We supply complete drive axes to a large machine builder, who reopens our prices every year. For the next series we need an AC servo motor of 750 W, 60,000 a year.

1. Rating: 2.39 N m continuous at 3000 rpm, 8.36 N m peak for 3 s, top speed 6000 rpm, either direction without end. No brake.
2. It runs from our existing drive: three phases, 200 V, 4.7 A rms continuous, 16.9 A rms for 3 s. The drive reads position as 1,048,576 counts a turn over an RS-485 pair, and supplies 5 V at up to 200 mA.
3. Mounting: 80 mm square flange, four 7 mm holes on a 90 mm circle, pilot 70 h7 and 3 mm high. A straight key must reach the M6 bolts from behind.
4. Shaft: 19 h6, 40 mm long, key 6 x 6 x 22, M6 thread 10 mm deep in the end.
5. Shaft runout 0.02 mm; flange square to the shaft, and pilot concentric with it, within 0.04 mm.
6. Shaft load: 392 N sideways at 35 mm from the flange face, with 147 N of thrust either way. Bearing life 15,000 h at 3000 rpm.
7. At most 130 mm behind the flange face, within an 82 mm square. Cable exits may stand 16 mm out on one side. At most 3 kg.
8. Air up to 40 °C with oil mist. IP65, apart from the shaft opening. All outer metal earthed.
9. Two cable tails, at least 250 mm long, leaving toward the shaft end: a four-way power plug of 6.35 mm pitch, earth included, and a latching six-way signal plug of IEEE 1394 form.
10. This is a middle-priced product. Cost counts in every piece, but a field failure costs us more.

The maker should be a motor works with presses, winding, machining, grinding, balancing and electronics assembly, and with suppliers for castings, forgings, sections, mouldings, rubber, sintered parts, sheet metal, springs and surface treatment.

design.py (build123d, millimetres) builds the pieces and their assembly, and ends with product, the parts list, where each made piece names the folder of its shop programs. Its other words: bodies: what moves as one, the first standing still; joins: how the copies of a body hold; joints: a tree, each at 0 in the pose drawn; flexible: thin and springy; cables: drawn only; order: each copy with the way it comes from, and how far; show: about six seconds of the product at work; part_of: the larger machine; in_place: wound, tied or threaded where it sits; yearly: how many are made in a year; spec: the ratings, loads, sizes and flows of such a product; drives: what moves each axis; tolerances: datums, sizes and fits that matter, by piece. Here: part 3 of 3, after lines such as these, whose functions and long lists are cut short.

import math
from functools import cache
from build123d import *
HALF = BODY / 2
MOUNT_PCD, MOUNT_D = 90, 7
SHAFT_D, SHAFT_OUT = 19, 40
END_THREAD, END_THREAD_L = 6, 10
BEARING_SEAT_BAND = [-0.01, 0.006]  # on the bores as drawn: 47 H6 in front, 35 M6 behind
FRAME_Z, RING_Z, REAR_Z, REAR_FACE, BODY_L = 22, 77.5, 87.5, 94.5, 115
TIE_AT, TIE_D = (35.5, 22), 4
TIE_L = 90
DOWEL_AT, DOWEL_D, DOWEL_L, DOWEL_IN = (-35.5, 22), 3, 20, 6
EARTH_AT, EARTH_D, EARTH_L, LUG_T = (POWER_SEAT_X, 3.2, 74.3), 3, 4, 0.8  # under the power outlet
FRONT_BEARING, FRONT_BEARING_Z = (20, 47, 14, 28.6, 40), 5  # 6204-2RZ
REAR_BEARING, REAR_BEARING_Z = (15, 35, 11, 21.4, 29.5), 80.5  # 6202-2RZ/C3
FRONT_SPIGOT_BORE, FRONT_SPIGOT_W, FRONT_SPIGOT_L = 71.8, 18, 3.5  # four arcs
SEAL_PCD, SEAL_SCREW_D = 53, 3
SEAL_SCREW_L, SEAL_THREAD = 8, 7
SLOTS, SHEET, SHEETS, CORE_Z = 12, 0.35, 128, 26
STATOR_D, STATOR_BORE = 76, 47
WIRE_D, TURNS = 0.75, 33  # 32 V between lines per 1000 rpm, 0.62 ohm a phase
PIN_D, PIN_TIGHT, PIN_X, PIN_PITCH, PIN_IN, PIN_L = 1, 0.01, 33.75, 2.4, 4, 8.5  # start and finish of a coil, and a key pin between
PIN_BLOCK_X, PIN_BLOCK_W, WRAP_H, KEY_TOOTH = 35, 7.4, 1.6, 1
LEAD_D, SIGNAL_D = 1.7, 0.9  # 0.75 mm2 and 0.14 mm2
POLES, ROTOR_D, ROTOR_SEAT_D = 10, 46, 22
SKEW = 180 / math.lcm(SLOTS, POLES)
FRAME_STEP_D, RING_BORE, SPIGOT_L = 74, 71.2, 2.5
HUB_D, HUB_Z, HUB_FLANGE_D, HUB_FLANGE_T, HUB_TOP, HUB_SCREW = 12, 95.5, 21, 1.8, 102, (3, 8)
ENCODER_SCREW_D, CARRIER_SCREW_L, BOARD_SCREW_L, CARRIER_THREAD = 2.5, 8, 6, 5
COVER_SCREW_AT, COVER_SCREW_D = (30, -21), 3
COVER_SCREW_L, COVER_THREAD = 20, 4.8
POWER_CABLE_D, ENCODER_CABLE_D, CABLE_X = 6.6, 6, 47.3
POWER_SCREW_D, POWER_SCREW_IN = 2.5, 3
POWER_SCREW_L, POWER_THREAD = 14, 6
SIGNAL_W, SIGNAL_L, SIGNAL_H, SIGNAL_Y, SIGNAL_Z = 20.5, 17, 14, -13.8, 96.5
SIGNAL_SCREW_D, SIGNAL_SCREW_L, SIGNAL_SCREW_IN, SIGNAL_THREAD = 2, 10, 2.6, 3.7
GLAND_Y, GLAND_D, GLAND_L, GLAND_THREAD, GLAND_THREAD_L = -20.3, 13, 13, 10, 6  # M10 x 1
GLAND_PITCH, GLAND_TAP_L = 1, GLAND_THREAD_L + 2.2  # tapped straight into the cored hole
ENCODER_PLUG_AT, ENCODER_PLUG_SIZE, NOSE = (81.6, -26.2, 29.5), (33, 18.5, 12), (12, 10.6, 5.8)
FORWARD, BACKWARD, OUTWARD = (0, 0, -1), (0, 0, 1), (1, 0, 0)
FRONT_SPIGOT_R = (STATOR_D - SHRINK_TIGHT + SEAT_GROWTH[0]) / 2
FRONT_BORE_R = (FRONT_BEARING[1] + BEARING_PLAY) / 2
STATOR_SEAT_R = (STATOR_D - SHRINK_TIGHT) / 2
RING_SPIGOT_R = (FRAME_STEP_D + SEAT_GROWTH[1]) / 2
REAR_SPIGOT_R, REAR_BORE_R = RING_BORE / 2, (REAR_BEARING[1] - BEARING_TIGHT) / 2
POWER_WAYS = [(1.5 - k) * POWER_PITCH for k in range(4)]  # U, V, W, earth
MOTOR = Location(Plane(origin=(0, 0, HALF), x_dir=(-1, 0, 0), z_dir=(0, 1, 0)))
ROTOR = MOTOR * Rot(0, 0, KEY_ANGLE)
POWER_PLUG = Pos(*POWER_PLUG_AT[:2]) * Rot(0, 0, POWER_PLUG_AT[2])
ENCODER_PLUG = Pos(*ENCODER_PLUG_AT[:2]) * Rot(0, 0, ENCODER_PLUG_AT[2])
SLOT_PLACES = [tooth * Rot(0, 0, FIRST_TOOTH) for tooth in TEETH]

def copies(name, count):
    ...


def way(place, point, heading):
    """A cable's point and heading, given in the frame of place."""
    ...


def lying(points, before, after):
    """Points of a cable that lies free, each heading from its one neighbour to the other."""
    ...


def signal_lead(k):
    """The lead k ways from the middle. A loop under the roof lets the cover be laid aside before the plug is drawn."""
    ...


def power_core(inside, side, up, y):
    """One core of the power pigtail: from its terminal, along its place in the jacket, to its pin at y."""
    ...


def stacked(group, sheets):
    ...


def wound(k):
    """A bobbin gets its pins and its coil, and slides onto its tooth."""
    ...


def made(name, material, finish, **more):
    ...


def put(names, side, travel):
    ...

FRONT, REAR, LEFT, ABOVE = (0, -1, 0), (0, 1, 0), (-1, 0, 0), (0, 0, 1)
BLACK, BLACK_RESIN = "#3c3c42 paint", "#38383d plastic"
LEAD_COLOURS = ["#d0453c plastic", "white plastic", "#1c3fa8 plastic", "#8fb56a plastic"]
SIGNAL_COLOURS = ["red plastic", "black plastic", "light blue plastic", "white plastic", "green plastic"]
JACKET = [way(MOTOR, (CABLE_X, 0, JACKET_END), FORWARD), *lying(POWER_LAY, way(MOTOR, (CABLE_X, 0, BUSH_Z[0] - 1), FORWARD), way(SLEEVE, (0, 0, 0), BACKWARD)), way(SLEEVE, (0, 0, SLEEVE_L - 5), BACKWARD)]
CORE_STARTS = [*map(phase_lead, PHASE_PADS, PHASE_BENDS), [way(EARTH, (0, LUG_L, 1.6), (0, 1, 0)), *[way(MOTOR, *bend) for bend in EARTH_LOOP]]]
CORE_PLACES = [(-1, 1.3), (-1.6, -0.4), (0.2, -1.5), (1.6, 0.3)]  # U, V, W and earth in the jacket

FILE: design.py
ENCODER_LAY = [(-54, 58, 17.5), (-61.5, 34.5, 12), (-68, -7.5, 4), (-46.5, -50.5, 3.1), (-4, -64, 3.1), (39, -49.5, 3.5)]
TOOTH_SHEETS, YOKE_SHEETS, ROTOR_SHEETS = (copies(f"{name} lamination", SHEETS) for name in ("Tooth", "Yoke", "Rotor"))
MAGNETS, BOBBINS, COILS = copies("Magnet", 2 * POLES), copies("Bobbin", SLOTS), copies("Coil", SLOTS)
LINERS, SEPARATORS, PINS = copies("Slot liner", SLOTS), copies("Phase separator", SLOTS), copies("Terminal pin", 2 * SLOTS + 1)
PACKS = ROTOR_SHEETS[:SHEETS // 2], ROTOR_SHEETS[SHEETS // 2:]
ENCODER_PLUG_NAME = "encoder plug, 6 ways, IEEE 1394 form, latching (Molex 55100-0670)"
REAR_BEARING_UNIT = {"bought": "deep groove ball bearing 6202-2RZ/C3, 15x35x11", "material": "bearing steel 100Cr6", "finish": "steel"}

product = {
    "name": "AC servo motor, 750 W, 80 mm flange",
    "yearly": 60000,
    "pieces": {
        **made("Frame", "aluminium 6063-T6", BLACK),
        **made("Front bracket", "aluminium A380", "aluminium"),
        **made("End ring", "PPS-GF40", BLACK_RESIN),
        **made("Rear bracket", "aluminium A380", BLACK),
        **made("Seal cover", "aluminium 6061-T6", "aluminium"),
        **made("Encoder cover", "aluminium A380", BLACK),
        **made("Cover gasket", "rubber NBR", "black rubber"),
        **made("Tooth lamination", "electrical steel M270-35A", "steel"),
        **made("Yoke lamination", "electrical steel M270-35A", "steel"),
        **made("Bobbin", "PBT-GF30 V0", "#e8e2cf plastic"),
        **made("Slot liner", "PET", "white plastic", flexible=True),
        **made("Phase separator", "PET", "white plastic", flexible=True),
        **made("Connection board", "FR4", "green plastic"),
        **made("Shaft", "steel C45", "steel"),
        **made("Rotor lamination", "electrical steel M270-35A", "steel"),
        **made("Balance ring", "brass C260", "brass"),
        **made("Magnet sleeve", "stainless steel 304", "stainless steel"),
        **made("Encoder hub", "aluminium 6061-T6", "aluminium"),
        **made("Encoder carrier", "aluminium A380", "aluminium"),
        **made("Encoder cup", "PBT-GF30", "black plastic"),
        **made("Encoder board", "FR4", "green plastic"),
        **made("Power outlet", "PA6-GF30 V0", BLACK_RESIN),
        **made("Power grommet", "rubber NBR", "black rubber"),
        **made("Encoder outlet", "PA6-GF30 V0", BLACK_RESIN),
        **made("Encoder grommet", "rubber NBR", "black rubber"),
        **made("Nameplate", "PET", "#e9e9e6 plastic"),
        **made("Sticker", "PET", "#e9e9e6 plastic"),
        "Coil": {"bought": f"enamelled copper wire {WIRE_D} mm, class F, {TURNS} turns", "material": "copper", "finish": "copper", "grams": 16},
        "Potting": {"bought": "epoxy potting resin, heat conducting, class F", "material": "resin", "finish": "clear", "grams": 64},
        "Magnet": {"bought": "NdFeB N48SH arc magnet 12.8 x 22.4 x 3.2, nickel plated", "material": "neodymium", "finish": "nickel", "grams": 6.3},
        "Terminal pin": {"bought": f"bobbin terminal pin {PIN_D} x {PIN_L} with a knurled foot, tinned copper", "material": "copper", "finish": "tin", "grams": 0.06},
        "Cord clamp": {"bought": "two-ear crimp clamp for 5 to 7 mm, band 6 wide (Oetiker 101)", "material": "steel DC01", "finish": "zinc steel", "grams": 1},
        "Earth lug": {"bought": "toothed locking ring terminal M3, 0.75 mm2, tinned", "material": "copper", "finish": "tin", "grams": 0.4},
        "Key": {"bought": "parallel key DIN 6885 B 6x6x22", "material": "steel C45", "finish": "steel", "grams": 6},
        # Both bearings are 2RZ, greased for life: their seals do not rub, and make no heat beside the encoder
        "Front bearing inner": {"bought": "BEARING 6204", "grams": 32},
        "Front bearing outer": {"bought": "BEARING 6204", "grams": 74},
        "Rear bearing inner": {**REAR_BEARING_UNIT, "grams": 14},
        "Rear bearing outer": {**REAR_BEARING_UNIT, "grams": 31},
        "Bore retaining ring": {"bought": "bevelled circlip for a 35 bore, 15 degrees, 1.5 thick (Seeger JB 35)", "material": "spring steel", "finish": "blackened steel", "grams": 3.5, "flexible": True},
        "Shaft retaining ring": {"bought": "circlip DIN 471 15x1", "material": "spring steel", "finish": "blackened steel", "grams": 0.7, "flexible": True},
        "Wave washer": {"bought": "wave spring washer 40.5 x 46.5 x 0.5 for 6204, 4 waves, free height 2.4, 100 N at 1.5", "material": "spring steel", "finish": "blackened steel", "grams": 1.6, "flexible": True},
        # The seal's spring side faces out, to the oil of the machine, and grease fills the room between its lips
        "Oil seal": {"bought": "rotary shaft seal DIN 3760 AS 19x30x5 NBR", "material": "rubber NBR", "finish": "black rubber", "grams": 3.5},
        "Encoder disc": {"bought": "chromed glass code disc 36 x 12 x 1, 2048 lines with index and pole tracks", "material": "glass", "finish": "chrome", "grams": 2.3},
        "Light source": {"bought": "infrared LED 850 nm 20 mA with collimating lens", "material": "glass", "finish": "clear", "grams": 0.2},
        "Flexible strip": {"bought": "flexible flat cable, polyimide, 4 conductors at 1.0, 5 wide", "material": "PET", "finish": "#d98a1e plastic", "grams": 0.1, "flexible": True},
        "Photo sensor": {"bought": "photodiode array with amplifiers, optoQFN 5 x 5, 3.3 V", "material": "glass", "finish": "grey plastic", "grams": 0.1},
        "Slit mask": {"bought": "chromed glass reticle 5 x 5 x 0.6 for 2048 lines", "material": "glass", "finish": "chrome", "grams": 0.04},
        "Encoder controller": {"bought": "microcontroller with two 12-bit converters, 3.3 V, QFN 7 x 7", "material": "resin", "finish": "black plastic", "grams": 0.1},
        "Line driver": {"bought": "RS-485 transceiver, 3.3 V, SON-8 3 x 3", "material": "resin", "finish": "black plastic", "grams": 0.03},
        "Strip socket": {"bought": "flat cable socket with clamp slider, 4 ways at 1.0, 1 A (TE 84952-4)", "material": "PA6", "finish": "white plastic", "grams": 0.2},
        "Hub shim": {"bought": "shim DIN 988 3x6x0.3", "material": "spring steel", "finish": "steel", "grams": 0.05},
        "Signal socket": {"bought": "board socket, 5 ways, 1 A (JST SM05B-GHS-TB)", "material": "PA6", "finish": "#e08a2c plastic", "grams": 0.2},
        "Signal plug": {"bought": "keyed crimp plug, 5 ways, 1 A (JST GHR-05V-S)", "material": "PA6", "finish": "white plastic", "grams": 0.1},
        "Cable gland": {"bought": "cable gland M10x1 with seal, IP68, for 4 to 6.5 mm", "material": "PA6", "finish": BLACK_RESIN, "grams": 2,
                        "threads": [{"male": True, "d": GLAND_THREAD, "pitch": GLAND_PITCH, "from": [0, 0, 0], "to": [0, 0, -GLAND_THREAD_L]}]},
        "Shrink sleeve": {"bought": "heat-shrink sleeve 9.5 / 4.8", "material": "rubber", "finish": "black rubber", "grams": 0.5},
        "Power plug": {"bought": "power plug, 4 ways, 600 V 19 A (Universal MATE-N-LOK 350779-1)", "material": "PA6", "finish": "white plastic", "grams": 4},
        "Power pin": {"bought": "crimp pin 600 V 19 A (Universal MATE-N-LOK 350218-1)", "material": "brass C260", "finish": "tin", "grams": 0.4},
        "Earth pin": {"bought": "crimp grounding pin, leading, 600 V 19 A (Universal MATE-N-LOK 350654-1)", "material": "brass C260", "finish": "tin", "grams": 0.4},
        "Encoder plug": {"bought": ENCODER_PLUG_NAME, "material": "PA6", "finish": "#b4b4b4 plastic", "grams": 7},
        "Encoder plug shield": {"bought": ENCODER_PLUG_NAME, "material": "steel DC01", "finish": "nickel", "grams": 1},
        "Encoder plug insert": {"bought": ENCODER_PLUG_NAME, "material": "PA6", "finish": "black plastic", "grams": 0.6},
        "Tie bolt": {"bought": f"ISO4762 M{TIE_D}x{TIE_L}", "finish": "blackened steel"},
        "Hub screw": {"bought": "ISO4762 M{}x{}".format(*HUB_SCREW)},
        "Dowel": {"bought": f"slotted spring pin ISO 8752 {DOWEL_D}x{DOWEL_L}, zinc plated", "material": "spring steel", "finish": "zinc steel", "grams": 0.7},
        "Earth screw": {"bought": f"ISO7045 M{EARTH_D}x{EARTH_L}"},
        "Seal cover screw": {"bought": f"ISO7045 M{SEAL_SCREW_D}x{SEAL_SCREW_L}"},
        "Cover screw": {"bought": f"ISO7045 M{COVER_SCREW_D}x{COVER_SCREW_L}", "finish": "blackened steel"},
        "Carrier screw": {"bought": f"ISO7045 M{ENCODER_SCREW_D}x{CARRIER_SCREW_L}"},
        "Board screw": {"bought": f"ISO7045 M{ENCODER_SCREW_D}x{BOARD_SCREW_L}"},
        "Power outlet screw": {"bought": f"ISO7045 M{POWER_SCREW_D}x{POWER_SCREW_L}", "finish": "blackened steel"},
        "Encoder outlet screw": {"bought": f"ISO7045 M{SIGNAL_SCREW_D}x{SIGNAL_SCREW_L}", "finish": "blackened steel"},
    },
    "bodies": {
        "housing": ["Frame-1"],
        "rotor": ["Shaft-1", "Key-1", *ROTOR_SHEETS, *MAGNETS, *copies("Balance ring", 2), "Magnet sleeve-1", "Front bearing inner-1", "Rear bearing inner-1", "Shaft retaining ring-1", "Hub shim-1", "Encoder hub-1", "Encoder disc-1", "Hub screw-1"],
    },
    "joins": [
        # The laminations carry a bonding varnish, and are baked in a jig into the star, the yoke and the rotor's two packs
        *[[a, b, "glue"] for stack in (TOOTH_SHEETS, YOKE_SHEETS, *PACKS) for a, b in zip(stack, stack[1:])],

        # The dovetails are bonded over their whole length, on a mandrel that centres the bore; only the ends are listed
        *[[TOOTH_SHEETS[k], YOKE_SHEETS[k], "glue"] for k in (0, -1)],
        # The frame is shrunk on warm, and the yoke's tab takes the torque if the fit eases
        *[[sheet, "Frame-1", "press"] for sheet in YOKE_SHEETS],
        *[[coil, bobbin, "tie"] for coil, bobbin in zip(COILS, BOBBINS)],
        *[[pin, BOBBINS[k // 2], "press"] for k, pin in enumerate(PINS[:-1])],
        [PINS[-1], BOBBINS[KEY_TOOTH], "press"],
        *[[pin, name, "solder"] for k, pin in enumerate(PINS[:-1]) for name in (COILS[k // 2], "Connection board-1")],
        # The resin also soaks the coils, and fills the slots and the tab's groove; the liners also stick to the edges of all yoke sheets
        *[["Potting-1", name, "glue"] for name in ("Frame-1", "Connection board-1", TOOTH_SHEETS[0], TOOTH_SHEETS[-1], YOKE_SHEETS[0], YOKE_SHEETS[-1], *BOBBINS, *COILS, *LINERS, *SEPARATORS)],
        *[[pin, name, "press"] for pin, bracket in (("Dowel-1", "Front bracket-1"), ("Dowel-2", "Rear bracket-1")) for name in ("Frame-1", bracket)],
        *[[name, "Shaft-1", "press"] for name in (*ROTOR_SHEETS, *copies("Balance ring", 2), "Key-1", "Front bearing inner-1", "Rear bearing inner-1")],
        # Each magnet is bonded over its whole back to its pack, between the ribs; only the bonds of its end and its crown are listed
        *[[name, f"Balance ring-{k // POLES + 1}", "glue"] for k, name in enumerate(MAGNETS)],
        *[["Magnet sleeve-1", name, "glue"] for name in (*MAGNETS, *copies("Balance ring", 2))],
        ["Shaft retaining ring-1", "Shaft-1", "snap"],
        ["Rear bearing outer-1", "Rear bracket-1", "press"],
        ["Bore retaining ring-1", "Rear bracket-1", "snap"],
        ["Oil seal-1", "Seal cover-1", "press"],
        # Retaining compound and the screw hold the hub, so that neither its centre nor its angle can shift; it comes off warm
        ["Encoder hub-1", "Shaft-1", "glue"],
        ["Hub screw-1", "Shaft-1", "glue"],
        ["Encoder disc-1", "Encoder hub-1", "glue"],
        ["Encoder cup-1", "Encoder carrier-1", "glue"],
        ["Light source-1", "Encoder cup-1", "glue"],
        ["Light source-1", "Flexible strip-1", "solder"],
        *[[name, "Encoder board-1", "solder"] for name in ("Strip socket-1", "Photo sensor-1", "Signal socket-1", "Encoder controller-1", "Line driver-1")],
        ["Slit mask-1", "Photo sensor-1", "glue"],
        ["Flexible strip-1", "Strip socket-1", "clamp"],
        ["Signal plug-1", "Signal socket-1", "snap"],
        *[[name, "Power plug-1", "snap"] for name in (*copies("Power pin", 3), "Earth pin-1")],
        ["Nameplate-1", "Frame-1", "glue"],
        ["Sticker-1", "Encoder cover-1", "glue"],
        # Not listed: threadlocker on the other screws but the earth screw, and flange sealant under the seal cover
        # and on the three faces between brackets, frame and end ring
    ],
    "joints": [{"name": "shaft", "type": "hinge", "on": "housing", "moves": "rotor", "at": [0, 0, HALF], "axis": list(FRONT)}],
    "drives": [{"joint": "shaft", "by": ["Coil-1", "Magnet-1"], "rated": 2.39, "peak": 8.36, "speed": 36000, "brake": False}],
    # Power: three phases, 200 V, 4.7 A rms (16.9 A for 3 s at most), from the drive's inverter in the machine's cabinet:
    #   power plug ways 1 to 3 (19 A), red U, white V, blue W, 0.75 mm2 with ETFE insulation for 150 C (the peak warms them by 8 K),
    #   soldered into the connection board and potted with it, twelve coils in star. A clamp on the jacket takes the cable's pull.
    # Earth: the leading pin on way 4, green-yellow, 0.75 mm2, to a screw of its own in the frame. Each bracket is bonded to the frame
    #   by a spring pin that presses in bare holes of both, so that no contact relies on the end ring, on sealant or on a bolt.
    # Encoder: 5 V, about 100 mA (200 mA at most), from the drive: encoder plug ways 1 and 2, signal plug, encoder board,
    #   whose 3.3 V regulator feeds the controller and the line driver; its transistor feeds the light source through the strip.
    # Position: RS-485 pair on encoder plug ways 5 and 6; the shield ends on the plug's shell.
    # Protection: the cabinet's breaker, and the drive's current limit and overload trip.
    # Stop: the machine's stop button opens the drive's safe torque off input and line contactor. There is no brake or fan.
    "cables": [
        {"d": POWER_CABLE_D, "finish": "#2e2e33 rubber", "through": JACKET},
        *[{"d": LEAD_D, "finish": colour, "through": power_core(start, *place, y)} for colour, start, place, y in zip(LEAD_COLOURS, CORE_STARTS, CORE_PLACES, POWER_WAYS)],
        {"d": ENCODER_CABLE_D, "finish": "#3a3a3f rubber", "through": [
            way(MOTOR, (CABLE_X, GLAND_Y, SIGNAL_Z + 2), FORWARD), *lying(ENCODER_LAY, way(MOTOR, (CABLE_X, GLAND_Y, SIGNAL_Z - GLAND_L - 1), FORWARD), way(ENCODER_PLUG, (0, 0, ENCODER_PLUG_SIZE[2] / 2), OUTWARD)), way(ENCODER_PLUG, (6, 0, ENCODER_PLUG_SIZE[2] / 2), OUTWARD)]},
        *[{"d": SIGNAL_D, "finish": colour, "through": signal_lead(k)} for colour, k in zip(SIGNAL_COLOURS, range(-2, 3))],
    ],
    "order": [
        {"put": ["Frame-1"]},
        {"group": "stator", "steps": [
            stacked("star", TOOTH_SHEETS),
            {"put": ["@star"]},
            *[step for k in range(SLOTS) for step in wound(k)],
            *[put(name, way(place, (0, 0, 0), OUTWARD)[2], 12) for name, place in zip(SEPARATORS, SLOT_PLACES)],
            {"group": "lined yoke", "steps": [stacked("yoke", YOKE_SHEETS), {"put": ["@yoke"]}, *[put(name, way(place, (0, 0, 0), (-1, 0, 0))[2], 5) for name, place in zip(LINERS, SLOT_PLACES)]]},
            put("@lined yoke", FRONT, 62),
            # The key pin goes into the bobbin that lies next to the yoke's tab
            put(PINS[-1], REAR, 8),
            put("Connection board-1", REAR, 6)]},
        put("@stator", FRONT, 66),
        # The power pigtail's three cores are soldered in now, with grommet and clamp on its jacket
        {"put": ["Potting-1"], "in_place": "poured"},
        put("Dowel-1", FRONT, 12), put("Dowel-2", REAR, 12),
        put("Front bracket-1", FRONT, 22),
        put("End ring-1", REAR, 20),
        {"group": "rear bracket", "steps": [{"put": ["Rear bracket-1"]}, put(["Rear bearing inner-1", "Rear bearing outer-1"], FRONT, 18), put("Bore retaining ring-1", FRONT, 8)]},
        put("@rear bracket", REAR, 20),
        put(copies("Tie bolt", 4), REAR, TIE_L + 5),
        {"group": "rotor", "steps": [
            {"put": ["Shaft-1"]},
            put("Balance ring-1", REAR, 80),
            stacked("front pack", PACKS[0]), put("@front pack", REAR, 80),
            stacked("rear pack", PACKS[1]), put("@rear pack", REAR, 58),
            *[put(name, way(ROTOR * Rot(0, 0, (k // POLES - 0.5) * SKEW + k * 360 / POLES), (0, 0, 0), OUTWARD)[2], 10) for k, name in enumerate(MAGNETS)],
            put("Balance ring-2", REAR, 35),
            put("Magnet sleeve-1", REAR, 80),
            put(["Front bearing inner-1", "Front bearing outer-1"], FRONT, 62)]},
        # A sleeve backs the rear bearing's inner ring while the rotor is pressed in
        put("@rotor", FRONT, 110),
        put("Shaft retaining ring-1", REAR, 12),
        put("Wave washer-1", FRONT, 48),
        {"group": "seal cover", "steps": [{"put": ["Seal cover-1"]}, put("Oil seal-1", REAR, 8)]},
        put("@seal cover", FRONT, 48),
        put(copies("Seal cover screw", 3), FRONT, 12),
        # The flange face gets its last cut now, 0.2 deep: the shaft is held still between its centres, and the housing turns
        # round it on its own bearings. The tie bolts stay tight from here on
        {"group": "light", "steps": [{"put": ["Flexible strip-1"]}, put("Light source-1", REAR, 12)]},
        {"group": "cup", "steps": [{"put": ["Encoder cup-1"]}, put("@light", FRONT, 12)]},
        {"group": "carrier", "steps": [{"put": ["Encoder carrier-1"]}, put("@cup", FRONT, 12)]},
        put("@carrier", REAR, 14),
        put(copies("Carrier screw", 3), REAR, 14),
        # The shim is picked by a gauge from the carrier's posts to the hub's land
        put("Hub shim-1", REAR, 12),
        put("Encoder hub-1", REAR, 12),
        put("Hub screw-1", REAR, 12),
        # The rotor turns in its own bearings under a camera while the disc's track is centred to 0.003 (40 arcsec); then its glue is cured
        put("Encoder disc-1", REAR, 8),
        {"group": "encoder board", "steps": [{"put": ["Encoder board-1"]}, put("Photo sensor-1", FRONT, 5), put("Slit mask-1", FRONT, 5), put(["Signal socket-1", "Strip socket-1", "Encoder controller-1", "Line driver-1"], REAR, 5)]},
        # The strip's loop is held aside for the board, and its end is then pushed into the socket
        put("@encoder board", REAR, 8),
        # The board is shifted in its holes until sine and cosine are equal and square, and screwed tight. A run against a
        # reference encoder then stores the remaining error and the commutation angle in its memory
        put(copies("Board screw", 3), REAR, 10),
        # The encoder pigtail comes made up: gland, outlet, grommet and cover hang on it when it is plugged in
        put("Signal plug-1", LEFT, 20),
        put("Cover gasket-1", REAR, 20),
        put("Encoder cover-1", REAR, 20),
        put(copies("Cover screw", 4), REAR, 26),
        put("Encoder grommet-1", LEFT, 10),
        {"group": "encoder outlet", "steps": [{"put": ["Encoder outlet-1"]}, put("Cable gland-1", FRONT, 8)]},
        put("@encoder outlet", LEFT, 10),
        put(copies("Encoder outlet screw", 3), LEFT, 20),
        put("Earth lug-1", LEFT, 10), put("Earth screw-1", LEFT, 12),
        put("Power grommet-1", LEFT, 18),
        put("Cord clamp-1", LEFT, 18),
        put("Power outlet-1", LEFT, 18),
        put(copies("Power outlet screw", 4), LEFT, 22),
        put("Key-1", way(ROTOR, (0, 0, 0), OUTWARD)[2], 8),
        put(["Nameplate-1", "Sticker-1"], ABOVE, 10),
        put("Shrink sleeve-1", ABOVE, 20),
        {"group": "power plug", "steps": [{"put": ["Power plug-1"]}, put([*copies("Power pin", 3), "Earth pin-1"], way(POWER_PLUG, (0, 0, 0), (-1, 0, 0))[2], 26)]},
        put("@power plug", ABOVE, 20),
        put(["Encoder plug-1", "Encoder plug shield-1", "Encoder plug insert-1"], ABOVE, 20),
    ],
    "show": [
        {"move": {"shaft": 90}, "seconds": 0.6}, {"move": {"shaft": 180}, "seconds": 0.6}, {"move": {"shaft": -90}, "seconds": 1},
        {"move": {"shaft": 1080}, "seconds": 2.4, "steady": True}, {"move": {"shaft": 720}, "seconds": 1.4},
    ],
    "tolerances": {
        "Yoke lamination": {"features": [{"at": [0, STATOR_D / 2, SHEET / 2], "size": [-0.045, 0.045]}]},
        "Frame": {"features": [{"at": [0, STATOR_SEAT_R, CORE_Z], "size": "H7"}, {"at": [0, FRAME_STEP_D / 2, RING_Z - SPIGOT_L / 2], "size": "H7"}]},
        "Front bracket": {"features": [{"at": [0, FRONT_SPIGOT_R, FRAME_Z + FRONT_SPIGOT_L / 2], "size": "js7", "position": 0.02}, {"at": [0, FRONT_BORE_R, FRONT_BEARING_Z + FRONT_BEARING[2] / 2], "size": BEARING_SEAT_BAND}]},
        "End ring": {"features": [{"at": [0, RING_SPIGOT_R, RING_Z - SPIGOT_L / 2], "size": "js7"}, {"at": [0, RING_BORE / 2, REAR_Z - SPIGOT_L / 2], "size": "H7"}]},
        "Rear bracket": {"features": [{"at": [0, REAR_SPIGOT_R, REAR_Z - SPIGOT_L / 2], "size": "js7"}, {"at": [0, REAR_BORE_R, REAR_BEARING_Z + REAR_BEARING[2] / 2], "size": BEARING_SEAT_BAND}]},
    },
    "part_of": "machine axis",
    "spec": {
        "grams": 2700, "volts": 200, "watts": 750, "ip": 65,
        "mates": [["Front bracket-1", f"PCD {MOUNT_PCD}"], ["Shaft-1", f"M{END_THREAD}"]],
        "loads": [{"on": "Shaft-1", "newtons": 392, "way": [0, 0, -1], "at": [0, -35, HALF]}, *[{"on": "Shaft-1", "newtons": 147, "way": list(thrust), "at": [0, -SHAFT_OUT, HALF]} for thrust in (REAR, FRONT)], {"joint": "shaft", "newton_metres": 8.36}],
    },
}
